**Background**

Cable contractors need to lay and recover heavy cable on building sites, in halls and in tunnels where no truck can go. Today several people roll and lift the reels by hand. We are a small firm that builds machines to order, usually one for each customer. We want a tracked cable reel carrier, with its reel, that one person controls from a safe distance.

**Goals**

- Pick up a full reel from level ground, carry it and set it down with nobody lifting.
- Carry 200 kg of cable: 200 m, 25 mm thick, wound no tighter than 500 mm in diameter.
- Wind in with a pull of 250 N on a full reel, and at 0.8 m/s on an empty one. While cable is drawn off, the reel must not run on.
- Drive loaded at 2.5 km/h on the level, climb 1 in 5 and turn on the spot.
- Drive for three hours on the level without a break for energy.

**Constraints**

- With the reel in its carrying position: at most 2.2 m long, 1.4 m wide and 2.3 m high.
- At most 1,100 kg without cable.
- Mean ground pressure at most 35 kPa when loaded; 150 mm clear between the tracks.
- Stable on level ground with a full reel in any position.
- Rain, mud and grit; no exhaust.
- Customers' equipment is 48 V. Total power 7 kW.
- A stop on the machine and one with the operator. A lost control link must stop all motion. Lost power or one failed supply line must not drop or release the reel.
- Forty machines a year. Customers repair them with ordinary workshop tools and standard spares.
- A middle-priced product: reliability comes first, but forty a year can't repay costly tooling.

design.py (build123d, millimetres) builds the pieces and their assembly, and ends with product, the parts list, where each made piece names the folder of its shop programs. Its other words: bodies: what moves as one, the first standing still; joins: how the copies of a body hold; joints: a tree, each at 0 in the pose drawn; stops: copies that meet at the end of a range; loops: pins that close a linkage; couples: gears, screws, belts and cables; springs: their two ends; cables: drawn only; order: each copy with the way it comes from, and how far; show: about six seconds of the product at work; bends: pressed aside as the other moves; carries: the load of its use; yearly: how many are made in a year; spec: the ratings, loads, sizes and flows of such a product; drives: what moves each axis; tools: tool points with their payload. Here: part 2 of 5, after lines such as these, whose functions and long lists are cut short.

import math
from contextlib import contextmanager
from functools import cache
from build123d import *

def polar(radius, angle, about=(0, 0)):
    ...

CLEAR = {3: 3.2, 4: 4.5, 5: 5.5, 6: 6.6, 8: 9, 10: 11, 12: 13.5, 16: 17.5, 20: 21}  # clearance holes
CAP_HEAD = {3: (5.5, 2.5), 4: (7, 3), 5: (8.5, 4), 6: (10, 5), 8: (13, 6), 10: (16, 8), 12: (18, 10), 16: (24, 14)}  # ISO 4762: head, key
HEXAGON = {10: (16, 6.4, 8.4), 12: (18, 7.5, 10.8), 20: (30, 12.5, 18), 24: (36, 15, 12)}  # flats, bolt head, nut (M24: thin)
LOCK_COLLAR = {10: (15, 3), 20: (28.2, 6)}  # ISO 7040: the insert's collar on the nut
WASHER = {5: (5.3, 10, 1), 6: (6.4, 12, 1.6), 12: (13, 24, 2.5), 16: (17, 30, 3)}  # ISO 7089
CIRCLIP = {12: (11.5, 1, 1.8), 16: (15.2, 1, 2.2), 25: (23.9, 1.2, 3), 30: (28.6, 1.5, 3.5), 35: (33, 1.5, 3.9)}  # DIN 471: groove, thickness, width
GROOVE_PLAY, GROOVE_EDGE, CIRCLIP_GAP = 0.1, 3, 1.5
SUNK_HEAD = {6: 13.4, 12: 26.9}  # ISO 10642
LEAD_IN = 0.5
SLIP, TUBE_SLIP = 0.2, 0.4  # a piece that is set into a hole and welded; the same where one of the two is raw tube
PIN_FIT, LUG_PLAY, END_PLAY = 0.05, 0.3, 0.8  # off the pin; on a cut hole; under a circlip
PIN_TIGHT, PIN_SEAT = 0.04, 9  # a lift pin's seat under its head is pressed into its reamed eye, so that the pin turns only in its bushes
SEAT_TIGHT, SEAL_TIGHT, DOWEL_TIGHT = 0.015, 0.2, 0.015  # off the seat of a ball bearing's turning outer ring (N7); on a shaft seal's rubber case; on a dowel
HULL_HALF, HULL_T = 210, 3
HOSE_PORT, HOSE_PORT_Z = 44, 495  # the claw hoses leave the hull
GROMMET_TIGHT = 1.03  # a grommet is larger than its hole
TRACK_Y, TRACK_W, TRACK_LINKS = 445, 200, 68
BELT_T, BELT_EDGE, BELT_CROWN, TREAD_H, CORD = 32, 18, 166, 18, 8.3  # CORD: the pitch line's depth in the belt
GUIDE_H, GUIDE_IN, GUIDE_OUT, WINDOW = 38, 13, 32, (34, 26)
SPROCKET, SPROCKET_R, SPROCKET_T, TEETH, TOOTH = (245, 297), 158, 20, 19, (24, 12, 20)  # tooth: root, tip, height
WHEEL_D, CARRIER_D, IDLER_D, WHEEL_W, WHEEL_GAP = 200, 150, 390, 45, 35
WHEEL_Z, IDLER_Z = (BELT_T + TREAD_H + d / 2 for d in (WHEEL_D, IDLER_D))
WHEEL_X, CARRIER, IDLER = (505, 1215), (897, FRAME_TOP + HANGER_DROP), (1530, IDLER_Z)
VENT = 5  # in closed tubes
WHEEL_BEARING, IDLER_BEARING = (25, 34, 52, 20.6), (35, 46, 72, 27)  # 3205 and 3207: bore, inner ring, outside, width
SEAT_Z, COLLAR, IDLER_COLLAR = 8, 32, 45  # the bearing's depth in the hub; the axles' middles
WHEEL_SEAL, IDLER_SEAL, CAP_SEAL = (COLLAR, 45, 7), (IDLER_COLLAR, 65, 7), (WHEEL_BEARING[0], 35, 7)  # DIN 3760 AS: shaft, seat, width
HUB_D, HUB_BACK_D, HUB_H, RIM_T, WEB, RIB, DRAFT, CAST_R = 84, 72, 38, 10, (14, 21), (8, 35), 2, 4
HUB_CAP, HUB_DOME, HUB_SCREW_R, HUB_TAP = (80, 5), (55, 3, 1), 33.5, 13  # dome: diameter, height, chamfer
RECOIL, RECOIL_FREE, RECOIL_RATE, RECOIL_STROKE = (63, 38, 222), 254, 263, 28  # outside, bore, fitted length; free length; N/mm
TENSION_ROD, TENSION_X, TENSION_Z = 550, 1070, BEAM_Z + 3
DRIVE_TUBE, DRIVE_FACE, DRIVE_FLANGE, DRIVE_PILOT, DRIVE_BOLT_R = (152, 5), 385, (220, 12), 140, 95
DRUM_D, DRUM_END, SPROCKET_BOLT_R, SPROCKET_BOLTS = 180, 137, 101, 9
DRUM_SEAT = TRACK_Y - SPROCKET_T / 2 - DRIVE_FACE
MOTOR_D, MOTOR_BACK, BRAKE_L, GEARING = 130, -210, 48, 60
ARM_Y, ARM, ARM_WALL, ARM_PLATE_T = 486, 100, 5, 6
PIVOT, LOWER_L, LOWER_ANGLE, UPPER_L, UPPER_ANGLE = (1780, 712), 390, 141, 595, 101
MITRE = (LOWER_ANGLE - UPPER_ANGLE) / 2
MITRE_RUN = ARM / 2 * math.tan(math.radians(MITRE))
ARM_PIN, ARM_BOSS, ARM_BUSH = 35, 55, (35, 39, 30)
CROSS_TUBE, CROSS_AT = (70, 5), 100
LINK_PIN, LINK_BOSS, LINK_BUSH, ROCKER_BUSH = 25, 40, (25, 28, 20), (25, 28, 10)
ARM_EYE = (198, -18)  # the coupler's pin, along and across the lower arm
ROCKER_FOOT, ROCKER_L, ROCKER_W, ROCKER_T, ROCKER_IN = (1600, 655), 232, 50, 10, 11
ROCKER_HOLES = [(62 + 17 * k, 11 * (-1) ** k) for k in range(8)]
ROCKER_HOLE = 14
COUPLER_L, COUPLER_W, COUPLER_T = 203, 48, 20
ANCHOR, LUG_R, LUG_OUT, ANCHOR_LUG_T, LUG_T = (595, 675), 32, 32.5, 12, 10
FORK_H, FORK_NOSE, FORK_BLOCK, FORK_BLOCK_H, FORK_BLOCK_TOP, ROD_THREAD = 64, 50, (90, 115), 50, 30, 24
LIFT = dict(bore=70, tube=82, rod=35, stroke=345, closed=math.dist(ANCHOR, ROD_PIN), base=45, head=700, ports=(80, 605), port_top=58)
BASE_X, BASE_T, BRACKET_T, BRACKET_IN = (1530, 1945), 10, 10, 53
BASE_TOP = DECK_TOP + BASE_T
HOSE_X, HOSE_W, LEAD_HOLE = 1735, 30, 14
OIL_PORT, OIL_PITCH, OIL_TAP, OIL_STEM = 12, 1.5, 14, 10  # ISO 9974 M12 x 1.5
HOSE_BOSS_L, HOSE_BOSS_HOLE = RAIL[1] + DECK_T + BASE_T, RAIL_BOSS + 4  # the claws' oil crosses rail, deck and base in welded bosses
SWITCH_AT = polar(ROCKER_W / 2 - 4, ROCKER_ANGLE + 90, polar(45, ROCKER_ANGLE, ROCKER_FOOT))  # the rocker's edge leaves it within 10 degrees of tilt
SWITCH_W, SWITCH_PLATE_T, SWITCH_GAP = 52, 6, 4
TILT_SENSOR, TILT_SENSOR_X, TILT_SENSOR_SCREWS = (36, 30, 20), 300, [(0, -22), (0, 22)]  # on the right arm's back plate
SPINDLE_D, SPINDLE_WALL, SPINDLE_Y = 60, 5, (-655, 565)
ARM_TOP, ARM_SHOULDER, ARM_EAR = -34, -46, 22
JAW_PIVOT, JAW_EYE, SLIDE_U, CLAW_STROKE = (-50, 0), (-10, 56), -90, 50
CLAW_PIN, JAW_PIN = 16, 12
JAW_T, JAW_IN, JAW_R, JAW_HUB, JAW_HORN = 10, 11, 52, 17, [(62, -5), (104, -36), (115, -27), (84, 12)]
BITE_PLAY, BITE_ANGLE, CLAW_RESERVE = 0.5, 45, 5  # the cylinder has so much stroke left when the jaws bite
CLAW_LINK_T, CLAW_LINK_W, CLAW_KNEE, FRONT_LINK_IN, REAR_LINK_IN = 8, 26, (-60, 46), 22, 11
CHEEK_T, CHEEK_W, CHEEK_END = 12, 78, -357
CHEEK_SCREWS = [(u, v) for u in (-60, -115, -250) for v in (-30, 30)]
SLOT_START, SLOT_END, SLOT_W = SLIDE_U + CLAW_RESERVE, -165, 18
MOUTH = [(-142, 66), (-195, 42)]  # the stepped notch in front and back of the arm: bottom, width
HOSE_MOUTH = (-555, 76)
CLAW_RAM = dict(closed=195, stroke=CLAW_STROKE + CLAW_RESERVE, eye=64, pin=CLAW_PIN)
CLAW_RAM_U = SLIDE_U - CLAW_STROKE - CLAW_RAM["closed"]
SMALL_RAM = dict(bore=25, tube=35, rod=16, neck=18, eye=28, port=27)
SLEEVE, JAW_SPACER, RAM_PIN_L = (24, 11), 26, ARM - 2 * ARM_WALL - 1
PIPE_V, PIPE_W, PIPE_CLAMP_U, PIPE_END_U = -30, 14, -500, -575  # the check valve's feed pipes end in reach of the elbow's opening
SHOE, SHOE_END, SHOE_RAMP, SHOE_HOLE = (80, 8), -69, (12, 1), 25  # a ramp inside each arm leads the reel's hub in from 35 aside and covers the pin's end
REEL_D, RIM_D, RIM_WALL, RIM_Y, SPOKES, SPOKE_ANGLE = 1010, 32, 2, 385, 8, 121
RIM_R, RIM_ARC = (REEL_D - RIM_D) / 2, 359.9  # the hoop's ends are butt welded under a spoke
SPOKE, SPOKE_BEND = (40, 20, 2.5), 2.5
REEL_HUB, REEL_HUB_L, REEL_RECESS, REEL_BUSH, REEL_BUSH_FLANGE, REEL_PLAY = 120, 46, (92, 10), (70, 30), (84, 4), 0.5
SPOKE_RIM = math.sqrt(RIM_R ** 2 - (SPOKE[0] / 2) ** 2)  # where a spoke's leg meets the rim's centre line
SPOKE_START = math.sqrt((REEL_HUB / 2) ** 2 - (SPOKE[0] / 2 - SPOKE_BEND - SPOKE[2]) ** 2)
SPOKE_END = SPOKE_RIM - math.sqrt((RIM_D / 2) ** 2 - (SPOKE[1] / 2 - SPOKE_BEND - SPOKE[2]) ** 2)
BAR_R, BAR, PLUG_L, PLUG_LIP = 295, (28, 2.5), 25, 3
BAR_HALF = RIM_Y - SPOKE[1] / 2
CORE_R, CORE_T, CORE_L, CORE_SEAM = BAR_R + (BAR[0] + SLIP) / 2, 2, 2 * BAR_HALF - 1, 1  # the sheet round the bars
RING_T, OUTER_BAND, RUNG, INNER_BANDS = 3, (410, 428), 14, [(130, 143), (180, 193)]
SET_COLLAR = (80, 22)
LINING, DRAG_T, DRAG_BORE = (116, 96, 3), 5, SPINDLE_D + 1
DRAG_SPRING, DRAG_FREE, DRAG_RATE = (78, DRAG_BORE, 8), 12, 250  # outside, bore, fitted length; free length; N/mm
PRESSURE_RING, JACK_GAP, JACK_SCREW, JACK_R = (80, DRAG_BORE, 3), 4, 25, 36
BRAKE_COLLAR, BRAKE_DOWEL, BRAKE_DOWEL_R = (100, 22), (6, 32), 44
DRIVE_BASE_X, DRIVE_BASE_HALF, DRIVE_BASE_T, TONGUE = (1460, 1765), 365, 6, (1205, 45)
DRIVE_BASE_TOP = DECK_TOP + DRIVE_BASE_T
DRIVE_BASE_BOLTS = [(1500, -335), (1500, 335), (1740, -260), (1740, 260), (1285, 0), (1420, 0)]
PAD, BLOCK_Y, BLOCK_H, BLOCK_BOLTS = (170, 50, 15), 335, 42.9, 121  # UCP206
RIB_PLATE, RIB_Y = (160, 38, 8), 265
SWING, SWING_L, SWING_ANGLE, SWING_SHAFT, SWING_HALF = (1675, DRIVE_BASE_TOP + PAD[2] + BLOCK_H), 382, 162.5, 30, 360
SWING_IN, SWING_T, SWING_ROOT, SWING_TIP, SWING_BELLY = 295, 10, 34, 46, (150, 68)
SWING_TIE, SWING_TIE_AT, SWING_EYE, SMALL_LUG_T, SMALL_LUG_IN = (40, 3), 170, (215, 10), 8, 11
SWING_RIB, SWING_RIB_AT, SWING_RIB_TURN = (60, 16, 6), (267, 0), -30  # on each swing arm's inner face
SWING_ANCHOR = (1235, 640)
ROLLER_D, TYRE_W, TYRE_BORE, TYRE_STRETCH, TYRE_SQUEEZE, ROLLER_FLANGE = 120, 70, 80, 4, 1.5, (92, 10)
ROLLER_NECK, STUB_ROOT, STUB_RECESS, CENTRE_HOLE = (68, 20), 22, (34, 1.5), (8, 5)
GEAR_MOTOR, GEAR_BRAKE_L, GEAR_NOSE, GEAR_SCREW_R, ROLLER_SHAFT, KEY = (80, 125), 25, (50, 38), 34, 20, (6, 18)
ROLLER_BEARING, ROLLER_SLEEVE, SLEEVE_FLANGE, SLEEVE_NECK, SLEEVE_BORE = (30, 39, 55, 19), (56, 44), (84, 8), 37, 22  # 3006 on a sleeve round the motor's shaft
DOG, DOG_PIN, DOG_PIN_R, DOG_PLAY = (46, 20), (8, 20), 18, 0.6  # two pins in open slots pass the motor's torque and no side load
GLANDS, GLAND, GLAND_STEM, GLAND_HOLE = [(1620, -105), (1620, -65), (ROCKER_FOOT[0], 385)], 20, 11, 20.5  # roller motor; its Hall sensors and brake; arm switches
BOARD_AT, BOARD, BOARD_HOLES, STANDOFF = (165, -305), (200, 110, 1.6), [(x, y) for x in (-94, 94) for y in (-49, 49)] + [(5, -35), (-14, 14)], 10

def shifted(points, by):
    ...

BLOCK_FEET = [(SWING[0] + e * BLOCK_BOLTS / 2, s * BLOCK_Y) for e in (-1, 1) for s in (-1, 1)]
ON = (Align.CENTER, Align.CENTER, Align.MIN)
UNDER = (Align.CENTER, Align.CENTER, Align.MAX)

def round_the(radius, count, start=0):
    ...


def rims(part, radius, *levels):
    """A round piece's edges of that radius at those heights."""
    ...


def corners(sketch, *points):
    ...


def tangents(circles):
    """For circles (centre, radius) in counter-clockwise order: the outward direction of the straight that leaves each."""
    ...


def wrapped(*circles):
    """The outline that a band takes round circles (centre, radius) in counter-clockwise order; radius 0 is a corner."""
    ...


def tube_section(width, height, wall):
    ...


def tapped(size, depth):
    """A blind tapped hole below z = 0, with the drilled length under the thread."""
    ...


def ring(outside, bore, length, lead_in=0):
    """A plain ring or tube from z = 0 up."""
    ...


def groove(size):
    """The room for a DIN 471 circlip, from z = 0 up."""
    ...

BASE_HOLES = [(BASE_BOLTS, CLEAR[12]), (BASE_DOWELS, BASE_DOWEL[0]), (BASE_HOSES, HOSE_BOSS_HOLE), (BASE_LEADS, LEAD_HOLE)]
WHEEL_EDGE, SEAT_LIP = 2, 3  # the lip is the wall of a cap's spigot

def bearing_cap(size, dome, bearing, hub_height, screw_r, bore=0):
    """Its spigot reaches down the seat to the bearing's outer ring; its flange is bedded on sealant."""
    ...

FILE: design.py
@cache
def make_sprocket():
    root, tip, height = TOOTH
    with BuildPart() as sprocket:
        with BuildSketch() as outline:
            Circle(SPROCKET_R)
            with PolarLocations(SPROCKET_R, TEETH, start_angle=90):
                Polygon((-2, -root / 2), (height, -tip / 2), (height, tip / 2), (-2, root / 2), align=None)
            fillet([v for v in outline.vertices() if abs(v.Y) > 1e-6], 4)
            Circle((DRUM_D + SLIP) / 2, mode=Mode.SUBTRACT)
            with Locations(round_the(SPROCKET_BOLT_R, SPROCKET_BOLTS)):
                Circle(CLEAR[10] / 2, mode=Mode.SUBTRACT)
        extrude(amount=SPROCKET_T)
    return sprocket.part


TRACK_WHEELS = [(SPROCKET, SPROCKET_R), ((WHEEL_X[0], WHEEL_Z), WHEEL_D / 2), (IDLER, IDLER_D / 2), (CARRIER, CARRIER_D / 2)]


def track_spots(shift):
    """One place a link on the belt's inner face, starting at the sprocket's top; a place's x points out of the loop."""
    out, legs = tangents(TRACK_WHEELS), []
    for k, (centre, radius) in enumerate(TRACK_WHEELS):
        after, reach = TRACK_WHEELS[(k + 1) % 4]
        legs.append((math.radians((out[k] - out[k - 1]) % 360) * (radius + CORD), centre, radius, out[k - 1], True))
        legs.append((math.dist(polar(radius, out[k], centre), polar(reach, out[k], after)), centre, radius, out[k], False))
    pitch, spots = sum(leg[0] for leg in legs) / TRACK_LINKS, []
    for link in range(TRACK_LINKS):
        run = (link + shift) * pitch
        for length, centre, radius, angle, curved in legs:
            if run < length:
                angle += math.degrees(run / (radius + CORD)) * curved
                spots.append(Location((*polar(0 if curved else run, angle + 90, polar(radius, angle, centre)), 0), (0, 0, angle)))
                break
            run -= length
    return spots


@cache
def make_track():
    with BuildPart() as guide:
        with BuildSketch(Plane.XY.offset(GUIDE_IN)):
            Polygon((4, -18), (4, 18), (-GUIDE_H, 7), (-GUIDE_H, -7), align=None)
        extrude(amount=GUIDE_OUT - GUIDE_IN)
        mirror(about=Plane.XY)
    top = BELT_T + TREAD_H
    with BuildPart() as tread:
        with BuildSketch():
            Polygon((4, -36), (top, -16), (top, 16), (4, 36), align=None)
        extrude(amount=TRACK_W / 2)
        with BuildSketch(Plane.XZ):
            Polygon((4, WINDOW[1] / 2 + 1), (top, 20), (top, 76), (BELT_EDGE + 6, TRACK_W / 2 - 1), (4, TRACK_W / 2 - 1), align=None)
            with Locations([(top, 30 + 12 * k) for k in range(4)]):  # sipes
                RegularPolygon(3, 4, mode=Mode.SUBTRACT)
        extrude(amount=40, both=True, mode=Mode.INTERSECT)
    cores = track_spots(0.5)
    with BuildPart() as track:
        for level, half in ((BELT_EDGE, TRACK_W / 2), (BELT_T, BELT_CROWN / 2)):
            with BuildSketch():
                add(wrapped(*[(centre, radius + level) for centre, radius in TRACK_WHEELS]))
                add(wrapped(*TRACK_WHEELS), mode=Mode.SUBTRACT)
            extrude(amount=half, both=True)
        with Locations([spot * Pos(BELT_T / 2, 0, 0) for spot in track_spots(0)]):  # the sprocket's teeth enter these
            Box(2 * BELT_T, *WINDOW, mode=Mode.SUBTRACT)
        with Locations(cores):
            add(guide.part)
        with Locations([spot * Rot(180 * (k % 2), 0, 0) for k, spot in enumerate(cores)]):
            add(tread.part)
        with Locations((IDLER[0], 0)):  # the floor flattens the lug under the idler
            Box(IDLER_D / 8, TREAD_H, TRACK_W, align=(Align.MIN, Align.MAX, Align.CENTER), mode=Mode.SUBTRACT)
    return track.part


# ---------------------------------------------------------------- wheel drive; z points outward from the drive flange
@cache
def make_reducer_housing():
    with BuildPart() as housing:
        Cylinder(DRIVE_FLANGE[0] / 2, 22, align=ON)
        Cylinder(DRIVE_PILOT / 2 - SLIP, 10, align=UNDER)
        Cylinder(60, 80, align=ON)  # the spindle for the drum's taper rollers
        chamfer(rims(housing, DRIVE_PILOT / 2 - SLIP, -10), 1)
        Hole(16.1)
        with Locations(round_the(DRIVE_BOLT_R, 6)):
            Hole(10 / 2)
    return housing.part


DRUM_PLUGS = [polar(60, a) for a in (150, 330)]


@cache
def make_reducer_drum():
    with BuildPart() as drum:
        with Locations((0, 0, DRUM_SEAT)):
            Cylinder(112, 20, align=UNDER)
        with Locations((0, 0, 22.2)):
            Cylinder(DRUM_D / 2, DRUM_END - 22.2, align=ON)
        chamfer(rims(drum, DRUM_D / 2, DRUM_END), 3)
        Cylinder(60.1, 80.2, align=ON, mode=Mode.SUBTRACT)
        Cylinder(16.1, 118, align=ON, mode=Mode.SUBTRACT)
        with Locations((0, 0, DRUM_END)):
            Cylinder(80, 4, align=UNDER, mode=Mode.SUBTRACT)  # the cover lies a little deep
            with Locations(DRUM_PLUGS):  # oil plugs
                Cylinder(10, 4, align=UNDER)
        with BuildSketch(Plane.XY.offset(DRUM_END)):
            with Locations(DRUM_PLUGS):
                RegularPolygon(4.6, 6)
        extrude(amount=-5, mode=Mode.SUBTRACT)
        with Locations([(*p, DRUM_SEAT) for p in round_the(SPROCKET_BOLT_R, SPROCKET_BOLTS)]):
            Hole(10 / 2, 20)
    return drum.part


@cache
def make_motor_stator():
    with BuildPart() as stator:
        with Locations((0, 0, -10)):
            Cylinder(MOTOR_D / 2, -10 - MOTOR_BACK, align=UNDER)
        with Locations((0, 0, -110)):
            Cylinder(35.5, 150, mode=Mode.SUBTRACT)
            with PolarLocations(MOTOR_D / 2, 16):  # cooling grooves
                Box(8, 8, 150, mode=Mode.SUBTRACT)
        Hole(10.05)
    return stator.part


@cache
def make_motor_rotor():
    with BuildPart() as rotor:
        with Locations((0, 0, MOTOR_BACK - 22)):
            Cylinder(10, 22 - MOTOR_BACK, align=ON)
        with Locations((0, 0, -110)):
            Cylinder(35, 149.6)
        with Locations((0, 0, -8)):
            Cylinder(16, 124, align=ON)  # the sun shaft
        with Locations((0, 0, MOTOR_BACK - 8)):
            Cylinder(48, 9)  # the brake disc
    return rotor.part


MOTOR_PLUGS = {"motor": (0, -30), "hall": (34, 12), "brake": (-34, 12)}
MOTOR_END = MOTOR_BACK - BRAKE_L - 14


@cache
def make_motor_brake():
    with BuildPart() as brake:
        with Locations((0, 0, MOTOR_BACK)):
            Cylinder(MOTOR_D / 2 - 1, BRAKE_L, align=UNDER)
            Cylinder(50, 13, align=UNDER, mode=Mode.SUBTRACT)
            Cylinder(11, 24, align=UNDER, mode=Mode.SUBTRACT)
        for name, at in MOTOR_PLUGS.items():  # keyed sockets
            with Locations((*at, MOTOR_END)):
                Cylinder(15 if name == "motor" else 8, 14, align=ON)
    return brake.part


# ================================================================ pins
PIN_HEAD = {12: (20, 3), 16: (24, 4), 25: (36, 5), 35: (46, 5)}
PIN_GRIP = {"Arm pin": (ARM_PIN, 2 * (BRACKET_IN + BRACKET_T)), "Coupler pin": (LINK_PIN, ARM), "Link pin": (LINK_PIN, 2 * LUG_OUT), "Claw pin": (CLAW_PIN, ARM), "Slide pin": (CLAW_PIN, ARM + WASHER[CLAW_PIN][2]),
            "Long jaw pin": (JAW_PIN, 2 * (FRONT_LINK_IN + CLAW_LINK_T)), "Short jaw pin": (JAW_PIN, 2 * (REAR_LINK_IN + CLAW_LINK_T))}


def headed_pin(size, grip, seated=False):
    """The head stands on z = 0; a circlip closes the grip."""
    head, height = PIN_HEAD[size]
    length = grip + END_PLAY + CIRCLIP[size][1] + GROOVE_PLAY + GROOVE_EDGE
    with BuildPart(mode=Mode.PRIVATE) as pin:
        Cylinder(head / 2, height, align=ON)
        Cylinder((size - PIN_FIT) / 2, length, align=UNDER)
        if seated:
            Cylinder((size + PIN_TIGHT) / 2, PIN_SEAT, align=UNDER)
        chamfer(rims(pin, head / 2, height) + rims(pin, (size - PIN_FIT) / 2, -length), 2 * LEAD_IN)
        with Locations(Pos(0, 0, -grip - END_PLAY) * Rot(180, 0, 0)):
            add(groove(size), mode=Mode.SUBTRACT)
    return pin.part


@cache
def make_arm_pin():
    return headed_pin(*PIN_GRIP["Arm pin"], seated=True)


@cache
def make_coupler_pin():
    return headed_pin(*PIN_GRIP["Coupler pin"], seated=True)


@cache
def make_link_pin():
    return headed_pin(*PIN_GRIP["Link pin"], seated=True)


@cache
def make_claw_pin():
    return headed_pin(*PIN_GRIP["Claw pin"])


@cache
def make_slide_pin():
    return headed_pin(*PIN_GRIP["Slide pin"])


@cache
def make_long_jaw_pin():
    return headed_pin(*PIN_GRIP["Long jaw pin"])


@cache
def make_short_jaw_pin():
    return headed_pin(*PIN_GRIP["Short jaw pin"])


@cache
def make_ram_pin():  # the arm's walls keep it in
    with BuildPart() as pin:
        Cylinder((CLAW_PIN - PIN_FIT) / 2, RAM_PIN_L)
        chamfer(pin.edges().filter_by(GeomType.CIRCLE), 2 * LEAD_IN)
    return pin.part


# ================================================================ arm bases
@cache
def make_arm_base():
    with BuildPart() as base:
        with BuildSketch():
            with Locations((sum(BASE_X) / 2, 0)):
                RectangleRounded(BASE_X[1] - BASE_X[0], 2 * (BRACKET_IN + BRACKET_T), 2)
            for spots, d in BASE_HOLES:
                with Locations(spots):
                    Circle(d / 2, mode=Mode.SUBTRACT)
        extrude(amount=BASE_T)
    return base.part


@cache
def make_pivot_bracket():
    front, back, heel = PIVOT[0] - 44, BASE_X[1] - 3, (PIVOT[0] + 44, BASE_TOP + 64)
    with BuildPart() as bracket:
        with BuildSketch():
            add(wrapped(((front, BASE_TOP), 0), ((PIVOT[0] + 55, BASE_TOP), 0), (PIVOT, LUG_R)))
            Polygon((PIVOT[0], BASE_TOP), (back, BASE_TOP), (back, BASE_TOP + 18), heel, (PIVOT[0], heel[1]), align=None)
            with Locations(PIVOT):
                Circle(ARM_PIN / 2, mode=Mode.SUBTRACT)
        extrude(amount=BRACKET_T)
    return bracket.part


@cache
def make_rocker_lug():
    x = ROCKER_FOOT[0]
    with BuildPart() as lug:
        with BuildSketch():
            add(wrapped(((x - LUG_R, BASE_TOP), 0), ((x + 85, BASE_TOP), 0), ((x + 85, BASE_TOP + 18), 0), (ROCKER_FOOT, LUG_R)))
            with Locations(ROCKER_FOOT):
                Circle(LINK_PIN / 2, mode=Mode.SUBTRACT)
        extrude(amount=LUG_T)
    return lug.part


@cache
def make_switch_bracket():
    x = SWITCH_AT[0]
    with BuildPart() as bracket:
        with BuildSketch():
            add(wrapped(((x - 5, BASE_TOP), 0), ((x + 25, BASE_TOP), 0), (SWITCH_AT, 15)))
            with Locations(SWITCH_AT):
                Circle(12 / 2, mode=Mode.SUBTRACT)  # M12 x 1
        extrude(amount=SWITCH_PLATE_T)
    return bracket.part


# ================================================================ arms; x runs up the arm, +y to its open front side
ARM_HEEL = -20
ARM_INNER = ARM / 2 - ARM_PLATE_T


@cache
def make_arm_side_plate():
    half = ARM / 2
    with BuildPart() as plate:
        with BuildSketch() as outline:
            nose = [(-44, 22), (-44, -20)]
            Polygon((ARM_HEEL, -half), (LOWER_L - MITRE_RUN, -half), (LOWER_L + MITRE_RUN, half), (ARM_HEEL, half), *nose, align=None)
            fillet(corners(outline, *nose), 20)
            Circle((ARM_BOSS + SLIP) / 2, mode=Mode.SUBTRACT)
            with Locations(ARM_EYE):
                Circle(LINK_PIN / 2, mode=Mode.SUBTRACT)
        extrude(amount=ARM_PLATE_T)
    return plate.part


@cache
def make_arm_back_plate():
    with BuildPart() as plate:
        with BuildSketch():
            with Locations((ARM_HEEL, 0)):
                Rectangle(LOWER_L - MITRE_RUN - ARM_HEEL, 2 * ARM_INNER, align=(Align.MIN, Align.CENTER))
            with Locations(shifted(TILT_SENSOR_SCREWS, (TILT_SENSOR_X, 0))):
                Circle(5 / 2, mode=Mode.SUBTRACT)
        extrude(amount=ARM_PLATE_T)
    return plate.part


@cache
def make_arm_boss():
    return ring(ARM_BOSS, ARM_BUSH[1], ARM, LEAD_IN)


@cache
def make_coupler_boss():
    return ring(LINK_BOSS, LINK_PIN, ARM_INNER - ROCKER_IN, LEAD_IN)


@cache
def make_rocker_spacer():
    return ring(LINK_BOSS, LINK_BUSH[1], 2 * ROCKER_IN, LEAD_IN)


CROSS_TUBE_L = 2 * ARM_Y - ARM


@cache
def make_cross_tube():
    with BuildPart() as tube:
        add(ring(CROSS_TUBE[0], CROSS_TUBE[0] - 2 * CROSS_TUBE[1], CROSS_TUBE_L))
        with BuildSketch(Plane.XZ):
            with Locations((0, CROSS_TUBE_L / 2)):
                Circle(VENT / 2)
        extrude(amount=CROSS_TUBE[0], mode=Mode.SUBTRACT)
    return tube.part


NOTCH_R = 8


@cache
def make_arm_tube():
    with BuildPart() as tube:
        with BuildSketch(Plane.YZ.offset(ARM_TOP)):
            add(tube_section(ARM, ARM, ARM_WALL))
        extrude(amount=-UPPER_L - ARM_TOP - ARM)
        split(bisect_by=Plane((-UPPER_L, 0, 0), z_dir=(*polar(1, MITRE), 0)))
        with BuildSketch():  # through both sides
            with Locations([(ARM_SHOULDER + ARM / 2, s * (ARM_EAR + ARM / 2)) for s in (-1, 1)]):
                RectangleRounded(ARM, ARM, NOTCH_R)
            with Locations(JAW_PIVOT):
                Circle((CLAW_PIN + LUG_PLAY) / 2)
            with Locations(((SLOT_START + SLOT_END) / 2, 0)):
                SlotCenterToCenter(SLOT_START - SLOT_END, SLOT_W)
            with Locations(CHEEK_SCREWS):
                Circle(CLEAR[6] / 2)
        extrude(amount=ARM, both=True, mode=Mode.SUBTRACT)
        with BuildSketch(Plane.XZ):  # through front and back
            for bottom, width in MOUTH:
                RectangleRounded(-2 * bottom, width, NOTCH_R)
        extrude(amount=ARM, both=True, mode=Mode.SUBTRACT)
        with BuildSketch(Plane.XZ):
            with Locations((HOSE_MOUTH[0] - ARM / 2, 0)):
                RectangleRounded(ARM, HOSE_MOUTH[1], NOTCH_R)
        extrude(amount=-ARM, mode=Mode.SUBTRACT)
        with BuildSketch(Plane.XZ):  # for the pipe clamp's screw
            with Locations((PIPE_CLAMP_U, 0)):
                Circle(CLEAR[6] / 2)
        extrude(amount=ARM, mode=Mode.SUBTRACT)
    return tube.part


@cache
def make_rocker_link():
    with BuildPart() as link:
        with BuildSketch():
            with Locations((ROCKER_L / 2, 0)):
                SlotCenterToCenter(ROCKER_L, ROCKER_W)
            with Locations((0, 0), (ROCKER_L, 0)):
                Circle(LINK_BUSH[1] / 2, mode=Mode.SUBTRACT)
            with Locations(ROCKER_HOLES):
                Circle(ROCKER_HOLE / 2, mode=Mode.SUBTRACT)
        extrude(amount=ROCKER_T)
    return link.part


@cache
def make_coupler():
    with BuildPart() as link:
        with BuildSketch():
            with Locations((COUPLER_L / 2, 0)):
                SlotCenterToCenter(COUPLER_L, COUPLER_W)
            with Locations((0, 0), (COUPLER_L, 0)):
                Circle(LINK_BUSH[1] / 2, mode=Mode.SUBTRACT)
        extrude(amount=COUPLER_T)
    return link.part


@cache
def make_fork_cheek():
    with BuildPart() as cheek:
        with BuildSketch() as outline:
            with Locations((-FORK_BLOCK[1], 0)):
                Rectangle(FORK_BLOCK[1] + FORK_NOSE, FORK_H, align=(Align.MIN, Align.CENTER))
            fillet(outline.vertices().group_by(Axis.X)[-1], 20)
            Circle(LINK_PIN / 2, mode=Mode.SUBTRACT)
        extrude(amount=LUG_T)
    return cheek.part


@cache
def make_fork_block():
    with BuildPart() as block:
        with Locations((0, FORK_BLOCK_TOP - FORK_BLOCK_H / 2)):  # the rocker folds up under it
            Box(2 * (LUG_OUT - LUG_T), FORK_BLOCK_H, FORK_BLOCK[1] - FORK_BLOCK[0], align=ON)
        Hole(ROD_THREAD / 2)
        with BuildSketch(Plane.XZ):  # for the set screw that locks the rod
            with Locations((0, (FORK_BLOCK[1] - FORK_BLOCK[0]) / 2)):
                Circle(8 / 2)
        extrude(amount=-FORK_BLOCK_H, mode=Mode.SUBTRACT)
    return block.part


# ================================================================ claws; drawn about the spindle's axis, a jaw's own side at +y
def jaw(thickness):
    grip = SPINDLE_D / 2
    with BuildPart(mode=Mode.PRIVATE) as part:
        with BuildSketch() as outline:
            Circle(JAW_R)
            Polygon((-JAW_R, 10), (grip - 2, 10), JAW_HORN[0], (JAW_HORN[0][0], JAW_R), (-JAW_R, JAW_R), align=None, mode=Mode.INTERSECT)
            Polygon((grip - 2, 10), *JAW_HORN, polar(JAW_R - 2, 45), align=None)
            add(wrapped((JAW_PIVOT, JAW_HUB), (JAW_EYE, 16)))
            with Locations(polar(-BITE_PLAY, BITE_ANGLE)):  # the bite is wider than the spindle, and bears on it along one line
                Circle(grip + BITE_PLAY, mode=Mode.SUBTRACT)
            fillet(corners(outline, *JAW_HORN[1:3]), 5)
            fillet(corners(outline, JAW_HORN[0], JAW_HORN[3]), 40)
            with Locations(JAW_PIVOT):
                Circle(CLAW_PIN / 2, mode=Mode.SUBTRACT)
            with Locations(JAW_EYE):
                Circle(JAW_PIN / 2, mode=Mode.SUBTRACT)
        extrude(amount=thickness)
    return part.part


@cache
def make_front_jaw():
    return jaw(JAW_T)


@cache
def make_rear_jaw():
    return jaw(2 * JAW_T)


@cache
def make_jaw_spacer():
    return ring(JAW_SPACER, JAW_PIN + LUG_PLAY, 2 * JAW_IN, LEAD_IN)


@cache
def make_pivot_sleeve():
    return ring(SLEEVE[0], CLAW_PIN + LUG_PLAY, SLEEVE[1], LEAD_IN)


@cache
def make_claw_link():
    half = CLAW_LINK_W / 2
    with BuildPart() as link:
        with BuildSketch() as outline:
            add(wrapped((JAW_EYE, half), (CLAW_KNEE, half)))
            add(wrapped((CLAW_KNEE, half), ((SLIDE_U, 0), half + 2)))
            fillet(outline.vertices().sort_by_distance((CLAW_KNEE[0] + half / 2, CLAW_KNEE[1] - half, 0))[0], 12)
            with Locations(JAW_EYE):
                Circle(JAW_PIN / 2, mode=Mode.SUBTRACT)
            with Locations((SLIDE_U, 0)):
                Circle(CLAW_PIN / 2, mode=Mode.SUBTRACT)
        extrude(amount=CLAW_LINK_T)
    return link.part


@cache
def make_claw_cheek():
    saddle = -SPINDLE_D / 2 + 6
    with BuildPart() as cheek:
        with BuildSketch():
            Polygon((CHEEK_END, -CHEEK_W / 2), (ARM_SHOULDER, -CHEEK_W / 2), (saddle, -ARM_EAR), (saddle, ARM_EAR), (ARM_SHOULDER, CHEEK_W / 2), (CHEEK_END, CHEEK_W / 2), align=None)
            Circle(SPINDLE_D / 2, mode=Mode.SUBTRACT)
            with Locations(JAW_PIVOT, (CLAW_RAM_U, 0)):
                Circle((CLAW_PIN + LUG_PLAY) / 2, mode=Mode.SUBTRACT)
            with Locations(((SLOT_START + SLOT_END) / 2, 0)):
                SlotCenterToCenter(SLOT_START - SLOT_END, CLAW_PIN + LUG_PLAY, mode=Mode.SUBTRACT)
            with Locations(CHEEK_SCREWS):
                Circle(6 / 2, mode=Mode.SUBTRACT)
            with Locations(((SLOT_END + CLAW_RAM_U) / 2, 0)):
                SlotCenterToCenter(80, 32, mode=Mode.SUBTRACT)
        extrude(amount=CHEEK_T)
    return cheek.part


SHOE_PROFILE = [(SHOE_END, 0), (ARM_TOP, 0), (ARM_TOP, SHOE_RAMP[1]), (ARM_TOP - SHOE_RAMP[0], SHOE[1]), (SHOE_END, SHOE[1])]
SHOE_SCREWS = CHEEK_SCREWS[:2]


@cache
def make_guide_shoe():  # it is also the reel's side stop
    with BuildPart() as shoe:
        with BuildSketch(Plane.XZ):
            Polygon(*SHOE_PROFILE, align=None)
        extrude(amount=SHOE[0] / 2, both=True)
        with Locations(JAW_PIVOT):
            Hole(SHOE_HOLE / 2)
        with Locations([(*p, SHOE[1]) for p in SHOE_SCREWS]):
            CounterSinkHole(CLEAR[6] / 2, SUNK_HEAD[6] / 2, counter_sink_angle=90)
    return shoe.part


# ================================================================ reel; z points outward from a rim's plane
@cache
def make_spindle():
    return ring(SPINDLE_D, SPINDLE_D - 2 * SPINDLE_WALL, SPINDLE_Y[1] - SPINDLE_Y[0])


@cache
def make_reel_rim():
    with BuildPart() as rim:
        with BuildSketch(Plane.XZ):
            with Locations((RIM_R, 0)):
                Circle(RIM_D / 2)
                Circle(RIM_D / 2 - RIM_WALL, mode=Mode.SUBTRACT)
        revolve(axis=Axis.Z, revolution_arc=RIM_ARC)
    return rim.part


@cache
def make_spoke():
    width, depth, wall = SPOKE
    bend, rim, start, end = SPOKE_BEND + wall, SPOKE_RIM, SPOKE_START, SPOKE_END
    with BuildPart() as spoke:
        with BuildSketch(Plane.YZ.offset(start)):
            for inset in (0, wall):
                with Locations((0, depth / 2)):
                    RectangleRounded(width - 2 * inset, 2 * (depth - inset), bend - inset, mode=Mode.SUBTRACT if inset else Mode.ADD)
            Rectangle(2 * width, depth, mode=Mode.INTERSECT)
        extrude(amount=end - start)
        with BuildSketch(Plane.XZ):  # the legs reach on round the rim
            with Locations((end, depth / 2)):
                Rectangle(8, depth - bend, align=(Align.CENTER, Align.MAX))
        extrude(amount=width / 2, both=True)
        with Locations((end, 0, depth / 2)):
            Box(10, width - 2 * wall, depth - bend, align=UNDER, mode=Mode.SUBTRACT)
        with BuildSketch(Plane.XZ):
            with Locations((rim, 0)):
                Circle(RIM_D / 2)
        extrude(amount=width, both=True, mode=Mode.SUBTRACT)
        Cylinder(REEL_HUB / 2, 2 * depth, mode=Mode.SUBTRACT)
        with Locations((BAR_R, 0)):
            Hole(CLEAR[10] / 2)
    return spoke.part


@cache
def make_reel_hub():
    end, floor = REEL_HUB_L / 2, REEL_HUB_L / 2 - REEL_RECESS[1]
    with BuildPart() as hub:
        Cylinder(REEL_HUB / 2, REEL_HUB_L)
        with Locations(Pos(0, 0, end), Rot(180, 0, 0) * Pos(0, 0, end)):
            CounterBoreHole(REEL_BUSH[0] / 2, REEL_RECESS[0] / 2, REEL_RECESS[1])
        chamfer(rims(hub, REEL_HUB / 2, -end, end), 2)
        chamfer(rims(hub, REEL_BUSH[0] / 2, -floor, floor) + rims(hub, REEL_RECESS[0] / 2, -end, end), LEAD_IN)
    return hub.part


BUSH_PRESS = 0.09


@cache
def make_reel_bush():
    outside, bore = (REEL_BUSH[0] + BUSH_PRESS) / 2, (SPINDLE_D + REEL_PLAY) / 2
    with BuildPart() as bush:
        Cylinder(REEL_BUSH_FLANGE[0] / 2, REEL_BUSH_FLANGE[1], align=ON)
        Cylinder(outside, REEL_BUSH[1], align=UNDER)
        Hole(bore)
        chamfer(rims(bush, outside, -REEL_BUSH[1]) + rims(bush, bore, -REEL_BUSH[1], REEL_BUSH_FLANGE[1]), LEAD_IN)
    return bush.part


def between_spokes(bands, rungs, reach):
    """Bands and rungs that fill the sector between two spokes; the sector's middle lies along x."""
    half = 180 / SPOKES
    apex = SPOKE[0] / 2 / math.sin(math.radians(half))
    with BuildPart(mode=Mode.PRIVATE) as part:
        with BuildSketch() as outline:
            for inner, outer in bands:
                with BuildSketch(mode=Mode.PRIVATE) as band:
                    Circle(outer)
                    Circle(inner, mode=Mode.SUBTRACT)
                add(band.sketch)
            for angle in rungs:
                with PolarLocations((bands[0][1] - 2 + reach) / 2, 1, start_angle=angle):
                    Rectangle(reach - bands[0][1] + 2, RUNG)
            Polygon((apex, 0), polar(REEL_D, -half, (apex, 0)), polar(REEL_D, half, (apex, 0)), align=None, mode=Mode.INTERSECT)
            roots = [polar(RUNG / 2, angle + s * 90, polar(math.sqrt(bands[0][1] ** 2 - (RUNG / 2) ** 2), angle)) for angle in rungs for s in (-1, 1)]
            fillet(corners(outline, *roots), 10)
        extrude(amount=RING_T / 2, both=True)
    return part.part


@cache
def make_rim_lattice():
    return between_spokes([OUTER_BAND], (-10.5, 0, 10.5), RIM_R - RIM_D / 2 - SLIP / 2)


@cache
def make_hub_lattice():
    return between_spokes(INNER_BANDS, (0,), INNER_BANDS[1][0] + 2)


@cache
def make_core_bar():
    return ring(BAR[0], BAR[0] - 2 * BAR[1], 2 * (BAR_HALF - PLUG_LIP))


@cache
def make_core_sheet():  # rolled; its seam is welded down on one bar and ground flush, and short welds inside hold it to the others
    with BuildPart() as sheet:
        with BuildSketch():
            Circle(CORE_R + CORE_T)
            Circle(CORE_R, mode=Mode.SUBTRACT)
            Rectangle(2 * CORE_R, CORE_SEAM, align=(Align.MIN, Align.CENTER), mode=Mode.SUBTRACT)
        extrude(amount=CORE_L)
    return sheet.part


@cache
def make_bar_plug():
    stem = (BAR[0] - 2 * BAR[1] - TUBE_SLIP) / 2
    with BuildPart() as plug:
        Cylinder(BAR[0] / 2, PLUG_LIP, align=UNDER)
        Cylinder(stem, PLUG_L, align=UNDER)
        chamfer(rims(plug, stem, -PLUG_L), 2 * LEAD_IN)
        Hole(10 / 2)
    return plug.part


@cache
def make_set_collar():
    with BuildPart() as collar:
        add(ring(SET_COLLAR[0], SPINDLE_D + TUBE_SLIP, SET_COLLAR[1], LEAD_IN))
        with BuildSketch(Plane.YZ):
            with Locations((0, SET_COLLAR[1] / 2)):
                Circle(8 / 2)
        extrude(amount=SET_COLLAR[0], mode=Mode.SUBTRACT)
    return collar.part


BRAKE_DOWELS, JACK_SCREWS, BRAKE_GRUBS = round_the(BRAKE_DOWEL_R, 2, 90), round_the(JACK_R, 3, 60), (0, 135)  # each grub screw faces a gap between spokes


@cache
def make_brake_collar():
    outside, length = BRAKE_COLLAR
    with BuildPart() as collar:
        add(ring(outside, SPINDLE_D + TUBE_SLIP, length, LEAD_IN))
        with Locations(JACK_SCREWS):
            Hole(6 / 2)
        with Locations(BRAKE_DOWELS):
            Hole(BRAKE_DOWEL[0] / 2)
        with Locations([Rot(0, 0, angle) * Pos(0, 0, length / 2) * Rot(0, 90, 0) for angle in BRAKE_GRUBS]):
            Cylinder(8 / 2, outside, align=ON, mode=Mode.SUBTRACT)
    return collar.part


@cache
def make_pressure_ring():
    return ring(*PRESSURE_RING)


@cache
def make_drag_washer():  # it carries the lining, and slides on the collar's dowels
    with BuildPart() as washer:
        add(ring(LINING[0], DRAG_BORE, DRAG_T))
        with Locations(BRAKE_DOWELS):
            Hole(CLEAR[BRAKE_DOWEL[0]] / 2)
    return washer.part

# ================================================================ friction drive
@cache
def make_drive_base():
    with BuildPart() as base:
        with BuildSketch() as outline:
            with Locations((sum(DRIVE_BASE_X) / 2, 0)):
                Rectangle(DRIVE_BASE_X[1] - DRIVE_BASE_X[0], 2 * DRIVE_BASE_HALF)
            with Locations(((TONGUE[0] + DRIVE_BASE_X[0]) / 2, 0)):
                Rectangle(DRIVE_BASE_X[0] - TONGUE[0], 2 * TONGUE[1])
            fillet(outline.vertices(), 6)
            with Locations((sum(DRIVE_BASE_X) / 2, 0)):
                RectangleRounded(200, 2 * SWING_IN - 20, 20, mode=Mode.SUBTRACT)
            with Locations(DRIVE_BASE_BOLTS):
                Circle(CLEAR[10] / 2, mode=Mode.SUBTRACT)
            with Locations(BLOCK_FEET):  # room for the bolts' tips
                Circle(CLEAR[12] / 2, mode=Mode.SUBTRACT)
        extrude(amount=DRIVE_BASE_T)
    return base.part


@cache
def make_base_rib():
    with BuildPart() as rib:
        with BuildSketch() as outline:
            Rectangle(*RIB_PLATE[:2], align=(Align.CENTER, Align.MIN))
            fillet(outline.vertices().group_by(Axis.Y)[-1], 8)
            with Locations((-45, RIB_PLATE[1] / 2), (45, RIB_PLATE[1] / 2)):
                Circle(7, mode=Mode.SUBTRACT)
        extrude(amount=RIB_PLATE[2])
    return rib.part


@cache
def make_block_pad():
    with BuildPart() as pad:
        Box(*PAD, align=ON)
        with Locations((-BLOCK_BOLTS / 2, 0), (BLOCK_BOLTS / 2, 0)):
            Hole(12 / 2)
    return pad.part


@cache
def make_ram_lug():
    x = SWING_ANCHOR[0]
    with BuildPart() as lug:
        with BuildSketch():
            add(wrapped(((x - 24, DRIVE_BASE_TOP), 0), ((x + 16, DRIVE_BASE_TOP), 0), (SWING_ANCHOR, 14)))
            with Locations(SWING_ANCHOR):
                Circle((JAW_PIN + LUG_PLAY) / 2, mode=Mode.SUBTRACT)
        extrude(amount=SMALL_LUG_T)
    return lug.part


@cache
def make_swing_arm():
    with BuildPart() as arm:
        with BuildSketch():
            add(wrapped(((0, 0), SWING_ROOT), ((SWING_L, 0), SWING_TIP), ((SWING_BELLY[0], SWING_BELLY[1] - 10), 10)))
            Circle((SWING_SHAFT + SLIP) / 2, mode=Mode.SUBTRACT)
            with Locations((SWING_L, 0)):
                Circle((GEAR_NOSE[0] + SLIP) / 2, mode=Mode.SUBTRACT)
                with Locations(round_the(GEAR_SCREW_R, 4, 45)):
                    Circle(CLEAR[6] / 2, mode=Mode.SUBTRACT)
        extrude(amount=SWING_T)
    return arm.part


@cache
def make_swing_shaft():
    with BuildPart() as shaft:
        Cylinder(SWING_SHAFT / 2, 2 * SWING_HALF)
        chamfer(shaft.edges().filter_by(GeomType.CIRCLE), 2 * LEAD_IN)
        with Locations((0, 0, -SWING_HALF), (0, 0, SWING_HALF)):
            Cylinder(CENTRE_HOLE[0] / 2, 2 * CENTRE_HOLE[1], mode=Mode.SUBTRACT)
    return shaft.part


@cache
def make_swing_rib():
    with BuildPart() as rib:
        with BuildSketch() as outline:
            Rectangle(*SWING_RIB[:2], align=(Align.CENTER, Align.MIN))
            fillet(outline.vertices().group_by(Axis.Y)[-1], 4)
        extrude(amount=SWING_RIB[2])
    return rib.part


@cache
def make_swing_tie():
    with BuildPart() as tie:
        add(ring(SWING_TIE[0], SWING_TIE[0] - 2 * SWING_TIE[1], 2 * SWING_IN))
        with BuildSketch(Plane.XZ):
            with Locations((0, SWING_IN / 2)):
                Circle(VENT / 2)
        extrude(amount=-SWING_TIE[0], mode=Mode.SUBTRACT)
    return tie.part


@cache
def make_swing_lug():
    with BuildPart() as lug:
        with BuildSketch():
            add(wrapped(((SWING_TIE_AT, 0), SWING_TIE[0] / 2 + 8), (SWING_EYE, 14)))
            with Locations((SWING_TIE_AT, 0)):
                Circle((SWING_TIE[0] + TUBE_SLIP) / 2, mode=Mode.SUBTRACT)
            with Locations(SWING_EYE):
                Circle((JAW_PIN + LUG_PLAY) / 2, mode=Mode.SUBTRACT)
        extrude(amount=SMALL_LUG_T)
    return lug.part


# the rollers' pieces: z points outward from a swing arm's inner face
ROLLER_START = RIM_Y - TYRE_W / 2 - ROLLER_FLANGE[1] - SWING_IN
ROLLER_L = TYRE_W + ROLLER_FLANGE[1]
ROLLER_END = ROLLER_START + ROLLER_L
STUB_SEAT = ROLLER_END - HUB_H + SEAT_Z
STUB_END = STUB_SEAT + 25
SLEEVE_SEAT = RIM_Y - SWING_IN - 10  # the drive roller's bearing lies under the rim
SLEEVE_END = SLEEVE_SEAT + 24
DOG_Z = SLEEVE_END + 0.5
DRIVE_SEAT_L = ROLLER_END - SLEEVE_SEAT


def roller_hub():
    with BuildPart(mode=Mode.PRIVATE) as hub:
        Cylinder(TYRE_BORE / 2, ROLLER_L, align=ON)
        Cylinder(ROLLER_FLANGE[0] / 2, ROLLER_FLANGE[1], align=ON)
        chamfer(rims(hub, TYRE_BORE / 2, ROLLER_L) + rims(hub, ROLLER_FLANGE[0] / 2, 0), 2 * LEAD_IN)
    return hub.part


KEYWAY_TOP = 12.8  # DIN 6885, 6 x 6 on 20


@cache
def make_drive_roller_hub():
    seat = (ROLLER_BEARING[2] - SEAT_TIGHT) / 2
    with BuildPart() as hub:
        add(roller_hub())
        with Locations((0, 0, ROLLER_L)):
            CounterBoreHole(ROLLER_BEARING[2] / 2 - SEAT_LIP, seat, DRIVE_SEAT_L)
        chamfer(rims(hub, seat, ROLLER_L), LEAD_IN)
        with Locations([(*p, ROLLER_L) for p in round_the(HUB_SCREW_R, 3)]):
            add(tapped(6, HUB_TAP), mode=Mode.SUBTRACT)
    return hub.part


@cache
def make_roller_sleeve():  # the motor's nose centres it, and the motor's screws hold it to the swing arm
    bore, _, _, width = ROLLER_BEARING
    pilot = (GEAR_NOSE[0] + 2 * PIN_FIT) / 2
    with BuildPart() as sleeve:
        with Locations((0, 0, SWING_T)):
            for diameter, end in ((SLEEVE_FLANGE[0], SWING_T + SLEEVE_FLANGE[1]), ROLLER_SLEEVE, (SLEEVE_NECK, SLEEVE_SEAT), (bore, SLEEVE_END)):
                Cylinder(diameter / 2, end - SWING_T, align=ON)
            Cylinder(pilot, GEAR_NOSE[1] + 1 - SWING_T, align=ON, mode=Mode.SUBTRACT)
        Hole(SLEEVE_BORE / 2)
        chamfer(rims(sleeve, pilot, SWING_T) + rims(sleeve, bore / 2, SLEEVE_END), LEAD_IN)
        with Locations((0, 0, SLEEVE_SEAT + width)):
            add(groove(bore), mode=Mode.SUBTRACT)
        with Locations(round_the(GEAR_SCREW_R, 4, 45)):
            Hole(CLEAR[6] / 2)
    return sleeve.part


DOG_PINS = round_the(DOG_PIN_R, 2, 90)


@cache
def make_drive_dog():
    with BuildPart() as dog:
        with BuildSketch():
            Circle(DOG[0] / 2)
            Circle((ROLLER_SHAFT + PIN_FIT) / 2, mode=Mode.SUBTRACT)
            Rectangle(KEYWAY_TOP, KEY[0], align=(Align.MIN, Align.CENTER), mode=Mode.SUBTRACT)
            with PolarLocations(DOG[0] / 2, 2, start_angle=90):
                SlotCenterToCenter(DOG[0] - 2 * DOG_PIN_R, DOG_PIN[0] + DOG_PLAY, mode=Mode.SUBTRACT)
        extrude(amount=DOG[1])
    return dog.part


@cache
def make_drive_cap():
    with BuildPart() as cap:
        add(bearing_cap(HUB_CAP, HUB_DOME, ROLLER_BEARING, SEAT_Z + DRIVE_SEAT_L, HUB_SCREW_R))
        with Locations(DOG_PINS):
            Hole(DOG_PIN[0] / 2)
    return cap.part


@cache
def make_idle_roller_hub():
    seat = (WHEEL_BEARING[2] - SEAT_TIGHT) / 2
    with BuildPart() as hub:
        add(roller_hub())
        Cylinder(ROLLER_NECK[0] / 2, ROLLER_NECK[1], align=UNDER)
        chamfer(rims(hub, ROLLER_NECK[0] / 2, -ROLLER_NECK[1]), 2 * LEAD_IN)
        with Locations((0, 0, ROLLER_L)):
            CounterBoreHole(WHEEL_SEAL[1] / 2, seat, HUB_H - SEAT_Z)
        chamfer(rims(hub, seat, ROLLER_L) + rims(hub, WHEEL_SEAL[1] / 2, -ROLLER_NECK[1]), LEAD_IN)
        with Locations([(*p, ROLLER_L) for p in round_the(HUB_SCREW_R, 3)]):
            add(tapped(6, HUB_TAP), mode=Mode.SUBTRACT)
    return hub.part


@cache
def make_roller_stub():
    with BuildPart() as stub:
        Cylinder(GEAR_NOSE[0] / 2, STUB_ROOT, align=ON)
        Cylinder(COLLAR / 2, STUB_SEAT, align=ON)
        Cylinder(WHEEL_BEARING[0] / 2, STUB_END, align=ON)
        chamfer(rims(stub, GEAR_NOSE[0] / 2, 0, STUB_ROOT) + rims(stub, WHEEL_BEARING[0] / 2, STUB_END), LEAD_IN)
        for diameter, depth in (STUB_RECESS, CENTRE_HOLE):
            Cylinder(diameter / 2, depth, align=ON, mode=Mode.SUBTRACT)
        with Locations((0, 0, STUB_SEAT + WHEEL_BEARING[3])):
            add(groove(WHEEL_BEARING[0]), mode=Mode.SUBTRACT)
    return stub.part


# ================================================================ standard parts
@cache
def make_cap_screw(size, length):  # ISO 4762
    head, key = CAP_HEAD[size]
    with BuildPart() as screw:
        Cylinder(head / 2, size, align=ON)
        chamfer(rims(screw, head / 2, size), size / 12)
        Cylinder(size / 2, length, align=UNDER)
        with BuildSketch(Plane.XY.offset(size)):
            RegularPolygon(key / 2, 6, major_radius=False)
        extrude(amount=-0.55 * size, mode=Mode.SUBTRACT)
    return screw.part


@cache
def make_button_screw(size, length):  # ISO 7380
    head, height = 1.75 * size, 0.55 * size
    with BuildPart() as screw:
        Cylinder(head / 2, height, align=ON)
        fillet(rims(screw, head / 2, height), 0.45 * size)
        Cylinder(size / 2, length, align=UNDER)
        with BuildSketch(Plane.XY.offset(height)):
            RegularPolygon(size / 3, 6, major_radius=False)
        extrude(amount=-0.35 * size, mode=Mode.SUBTRACT)
    return screw.part


@cache
def make_sunk_screw(size, length):  # ISO 10642
    with BuildPart() as screw:
        Cone(size / 2, SUNK_HEAD[size] / 2, (SUNK_HEAD[size] - size) / 2, align=UNDER)
        Cylinder(size / 2, length, align=UNDER)
        with BuildSketch():
            RegularPolygon(size / 3, 6, major_radius=False)
        extrude(amount=-0.375 * size, mode=Mode.SUBTRACT)
    return screw.part


@cache
def make_set_screw(size, length):  # ISO 4026
    with BuildPart() as screw:
        Cylinder(size / 2, length, align=UNDER)
        with BuildSketch():
            RegularPolygon(size / 4, 6, major_radius=False)
        extrude(amount=-size / 2, mode=Mode.SUBTRACT)
    return screw.part


def hexagon(flats, height):
    with BuildPart(mode=Mode.PRIVATE) as part:
        with BuildSketch():
            RegularPolygon(flats / 2, 6, major_radius=False)
        extrude(amount=height)
    return part.part


@cache
def make_hex_bolt(size, length):  # ISO 4017
    with BuildPart() as bolt:
        add(hexagon(*HEXAGON[size][:2]))
        Cylinder(size / 2, length, align=UNDER)
    return bolt.part


@cache
def make_nut(size):  # ISO 4032; ISO 4035 for M24
    with BuildPart() as nut:
        add(hexagon(HEXAGON[size][0], HEXAGON[size][2]))
        Hole(size / 2)
    return nut.part


@cache
def make_lock_nut(size):  # ISO 7040
    with BuildPart() as nut:
        add(hexagon(HEXAGON[size][0], HEXAGON[size][2]))
        Cylinder(LOCK_COLLAR[size][0] / 2, HEXAGON[size][2] + LOCK_COLLAR[size][1], align=ON)
        Hole(size / 2)
    return nut.part


@cache
def make_washer(bore, outside, thickness):
    return ring(outside, bore, thickness)


@cache
def make_threaded_rod():
    with BuildPart() as rod:
        Cylinder(20 / 2, TENSION_ROD, align=UNDER)
    return rod.part


@cache
def make_dowel(size, length):  # ISO 2338 m6
    with BuildPart() as dowel:
        Cylinder((size + DOWEL_TIGHT) / 2, length, align=ON)
        chamfer(dowel.edges().filter_by(GeomType.CIRCLE), size / 10)
    return dowel.part


@cache
def make_circlip(size):  # DIN 471, without its lugs
    floor, thickness, width = CIRCLIP[size]
    with BuildPart() as clip:
        with BuildSketch():
            Circle(floor / 2 + width)
            Circle(floor / 2, mode=Mode.SUBTRACT)
            Rectangle(floor, CIRCLIP_GAP, align=(Align.MIN, Align.CENTER), mode=Mode.SUBTRACT)
        extrude(amount=thickness)
    return clip.part


@cache
def make_inner_ring(bearing):
    return ring(bearing[1], bearing[0], bearing[3], 0.3)


@cache
def make_outer_ring(bearing):
    return ring(bearing[2], bearing[1] + 0.1, bearing[3], 0.3)


@cache
def make_wrapped_bush(size):
    return ring(size[1], size[0], size[2], 0.3)


@cache
def make_shaft_seal(size):  # DIN 3760 AS, the dust lip at z = 0; without its garter spring
    shaft, case, width = size[0] / 2, (size[1] + SEAL_TIGHT) / 2, size[2]
    with BuildPart() as seal:
        with BuildSketch(Plane.XZ):
            Polygon((shaft, 0), (case - LEAD_IN, 0), (case, LEAD_IN), (case, width), (case - 1.5, width), (case - 1.5, 2), (shaft + 2.5, 2), (shaft + 2.5, width - 0.5),
                    (shaft + 1.5, width - 0.5), (shaft, width - 2), (shaft + 1.2, 1.5), (shaft, 0.5), align=None)
        revolve(axis=Axis.Z)
    return seal.part


NIPPLE_STEM, NIPPLE_HEXAGON, NIPPLE_BEAD, NIPPLE_HEAD = 5.5, (7, 3), 6.5, 7.5


@cache
def make_grease_nipple():  # DIN 71412 A M6
    flats, body = NIPPLE_HEXAGON
    with BuildPart() as nipple:
        Cylinder(6 / 2, NIPPLE_STEM, align=UNDER)
        chamfer(nipple.edges().group_by(Axis.Z)[0], 0.6)
        add(hexagon(flats, body), rotation=(0, 0, 30))
        with BuildSketch(Plane.XZ.shift_origin((0, 0, body))):
            Polygon((0, 0), (3, 0), (2.45, 1.4), (2.45, 2.8), (NIPPLE_BEAD / 2, 3.8), (NIPPLE_BEAD / 2, 4.9), (1.6, NIPPLE_HEAD), (0, NIPPLE_HEAD), align=None)
        revolve(axis=Axis.Z)
        with Locations((0, 0, body + NIPPLE_HEAD)):
            Cylinder(1, 1, mode=Mode.SUBTRACT)
            with Locations((0, 0, -0.9)):
                Sphere(0.9)  # the ball that closes it
        with Locations((0, 0, body)):
            Cylinder(1.25, NIPPLE_STEM + body, align=UNDER, mode=Mode.SUBTRACT)
    return nipple.part


@cache
def make_recoil_spring():  # ISO 10243, at its working length
    return ring(*RECOIL)


@cache
def make_drag_spring():  # the room that the wave spring fills at its working length, without its waves
    return ring(*DRAG_SPRING)


@cache
def make_brake_lining():
    return ring(*LINING)


@cache
def make_cable_gland():  # M20 x 1.5
    with BuildPart() as gland:
        Cylinder(GLAND / 2, GLAND_STEM, align=UNDER)
        add(hexagon(24, 5))
        Cylinder(11, 22, align=ON)
        fillet(rims(gland, 11, 22), 4)
        Hole(10.5 / 2)
    return gland.part


def grommet(hole, bore, length):
    """A sleeve below z = 0, a little larger than its hole, under a flange."""
    with BuildPart(mode=Mode.PRIVATE) as part:
        Cylinder(GROMMET_TIGHT * hole / 2, length, align=UNDER)
        Cylinder(hole / 2 + 2.5, 2, align=ON)
        Hole(bore / 2)
        fillet(rims(part, hole / 2 + 2.5, 2) + rims(part, bore / 2, 2, -length), 1)
    return part.part


@cache
def make_lead_grommet():
    return grommet(LEAD_HOLE, 9, HOSE_BOSS_L + 1)


@cache
def make_port_grommet():
    return grommet(HOSE_PORT, 36, 2 * HULL_T)


@cache
def make_standoff():
    with BuildPart() as standoff:
        add(hexagon(5.5, STANDOFF))
        Cylinder(3 / 2, 6, align=UNDER)
        with Locations((0, 0, STANDOFF)):
            Hole(3 / 2, 7)
    return standoff.part


@cache
def make_key():  # DIN 6885 A
    with BuildPart() as key:
        with BuildSketch(Plane.YZ.offset(ROLLER_SHAFT / 2 - 3.5)):
            with Locations((0, DOG_Z + DOG[1] / 2)):
                SlotOverall(KEY[1], KEY[0], rotation=90)
        extrude(amount=KEY[0])
    return key.part


# ================================================================ cylinders: the base pin lies along z, the rod points to +x, the ports to +y (the claws' to -y)
def along_x(diameter, start, end):
    with BuildPart(mode=Mode.PRIVATE) as part:
        with BuildSketch(Plane.YZ.offset(start)):
            Circle(diameter / 2)
        extrude(amount=end - start)
    return part.part


LIFT_GLAND = LIFT["base"] + 25 + 150 + LIFT["stroke"]  # base, piston with its stop tube, stroke


@cache
def make_lift_barrel():  # its counterbalance valves are not drawn
    with BuildPart() as barrel:
        add(along_x(LIFT["tube"], LIFT["base"], LIFT["head"]))
        chamfer(barrel.edges().filter_by(GeomType.CIRCLE), 4)
        width = 2 * (LUG_OUT - ANCHOR_LUG_T) - 1
        Cylinder(28, width)
        Box(LIFT["base"], 46, width, align=(Align.MIN, Align.CENTER, Align.CENTER))
        Hole(LINK_BUSH[1] / 2)
        for x in LIFT["ports"]:
            with Locations(Location((x, LIFT["port_top"], 0), (-90, 0, 0))):
                Cylinder(13, 24, align=UNDER)
                Hole(13.2 / 2, 14)  # G1/4
        add(along_x(LIFT["bore"], LIFT["base"] + 25, LIFT_GLAND), mode=Mode.SUBTRACT)
        add(along_x(LIFT["rod"] + 0.1, LIFT_GLAND, LIFT["head"]), mode=Mode.SUBTRACT)
    return barrel.part


@cache
def make_lift_rod():
    end = LIFT["closed"] - FORK_BLOCK[0]
    with BuildPart() as rod:
        add(along_x(LIFT["bore"] - 0.1, LIFT["base"] + 25, LIFT["base"] + 85))
        add(along_x(50, LIFT["base"] + 85, LIFT_GLAND - LIFT["stroke"]))
        add(along_x(LIFT["rod"], LIFT["base"] + 25, end - 42))
        add(along_x(ROD_THREAD, end - 42, end))
    return rod.part


BANJO_H, FERRULE = 12, 62


@cache
def make_banjo():
    with BuildPart() as banjo:
        Cylinder(12, 2 * BANJO_H, align=ON)
        fillet(banjo.edges().filter_by(GeomType.CIRCLE), 4)
        Cylinder(13.2 / 2, 11, align=UNDER)
        with Locations((0, 0, 2 * BANJO_H)):
            add(hexagon(19, 7))
        with Locations((0, 0, BANJO_H)):
            add(along_x(12, 0, 26))
            add(along_x(21, 26, FERRULE))
    return banjo.part


UNION_OUT, UNION_IN = 82, 26


@cache
def make_hose_union():
    with BuildPart() as union:
        Cylinder(14 / 2, UNION_IN, align=UNDER)
        add(hexagon(22, 9))
        Cylinder(7, UNION_OUT, align=ON)
        with Locations((0, 0, 14)):
            add(hexagon(22, 20))
        with Locations((0, 0, UNION_OUT)):
            Cylinder(21 / 2, 40, align=UNDER)
    return union.part


@cache
def make_union_nut():
    with BuildPart() as nut:
        add(hexagon(19, 7))
        Hole(14 / 2)
    return nut.part


THIN_FERRULE, THIN_END, THIN_BANJO_H, DECK_UNION_H = 12, 48, 7, 16


def thin_hose_end(start):
    """A DN4 hose's swivel nut and ferrule along x, on a neck from x = 0."""
    with BuildPart(mode=Mode.PRIVATE) as end:
        add(along_x(THIN_FERRULE, 0, THIN_END))
        with BuildSketch(Plane.YZ.offset(start)):
            RegularPolygon(14 / 2, 6, major_radius=False)
        extrude(amount=14)
    return end.part


@cache
def make_hose_end():
    with BuildPart() as end:
        Cylinder(OIL_PORT / 2, OIL_STEM, align=UNDER)
        add(hexagon(17, 6))
        add(thin_hose_end(9), rotation=(0, -90, 0))
    return end.part


@cache
def make_thin_banjo():
    with BuildPart() as banjo:
        Cylinder(10, 2 * THIN_BANJO_H, align=ON)
        fillet(banjo.edges().filter_by(GeomType.CIRCLE), 0.8)
        Cylinder(OIL_PORT / 2, OIL_STEM, align=UNDER)
        with Locations((0, 0, 2 * THIN_BANJO_H)):
            add(hexagon(17, 6))
        with Locations((0, 0, THIN_BANJO_H)):
            add(along_x(THIN_FERRULE, 0, THIN_END))
    return banjo.part


@cache
def make_deck_union():
    with BuildPart() as union:
        Cylinder(14 / 2, UNION_IN, align=UNDER)
        add(hexagon(19, 6))
        Box(14, 14, DECK_UNION_H + 8, align=ON)
        with Locations((0, 0, DECK_UNION_H)):
            add(thin_hose_end(12))
    return union.part


def small_ram_ports(ram):
    return SMALL_RAM["neck"] + 14, ram["closed"] - SMALL_RAM["neck"] - 32


def small_barrel(ram):
    neck, head = SMALL_RAM["neck"], ram["closed"] - SMALL_RAM["neck"] - 6
    with BuildPart(mode=Mode.PRIVATE) as barrel:
        add(along_x(SMALL_RAM["tube"], neck, head))
        chamfer(barrel.edges().filter_by(GeomType.CIRCLE), 2)
        Cylinder(SMALL_RAM["eye"] / 2, ram["eye"])
        Box(neck, 20, 20, align=(Align.MIN, Align.CENTER, Align.CENTER))
        Hole(ram["pin"] / 2)
        add(along_x(SMALL_RAM["bore"], neck + 10, neck + 30 + ram["stroke"]), mode=Mode.SUBTRACT)
        add(along_x(SMALL_RAM["rod"] + 0.1, neck + 10, head), mode=Mode.SUBTRACT)
    return barrel.part


def small_rod(ram):
    neck = SMALL_RAM["neck"]
    with BuildPart(mode=Mode.PRIVATE) as rod:
        add(along_x(SMALL_RAM["bore"] - 0.1, neck + 10, neck + 30))
        add(along_x(SMALL_RAM["rod"], neck + 10, ram["closed"]))
        with Locations((ram["closed"], 0)):
            Cylinder(SMALL_RAM["eye"] / 2, 20)
            Hole(ram["pin"] / 2)
    return rod.part


CLAW_SWITCH, CLAW_SWITCH_AT = (30, 12, 12), (SMALL_RAM["neck"] + 20 + CLAW_STROKE, 22)


@cache
def make_claw_barrel():
    with BuildPart() as barrel:
        add(small_barrel(CLAW_RAM))
        with Locations(CLAW_SWITCH_AT):  # the switch answers to the piston within 2 of shut
            Box(*CLAW_SWITCH)
    return barrel.part


PIPE_CLAMP_AT = (PIPE_CLAMP_U - CLAW_RAM_U, ARM_WALL - ARM / 2)
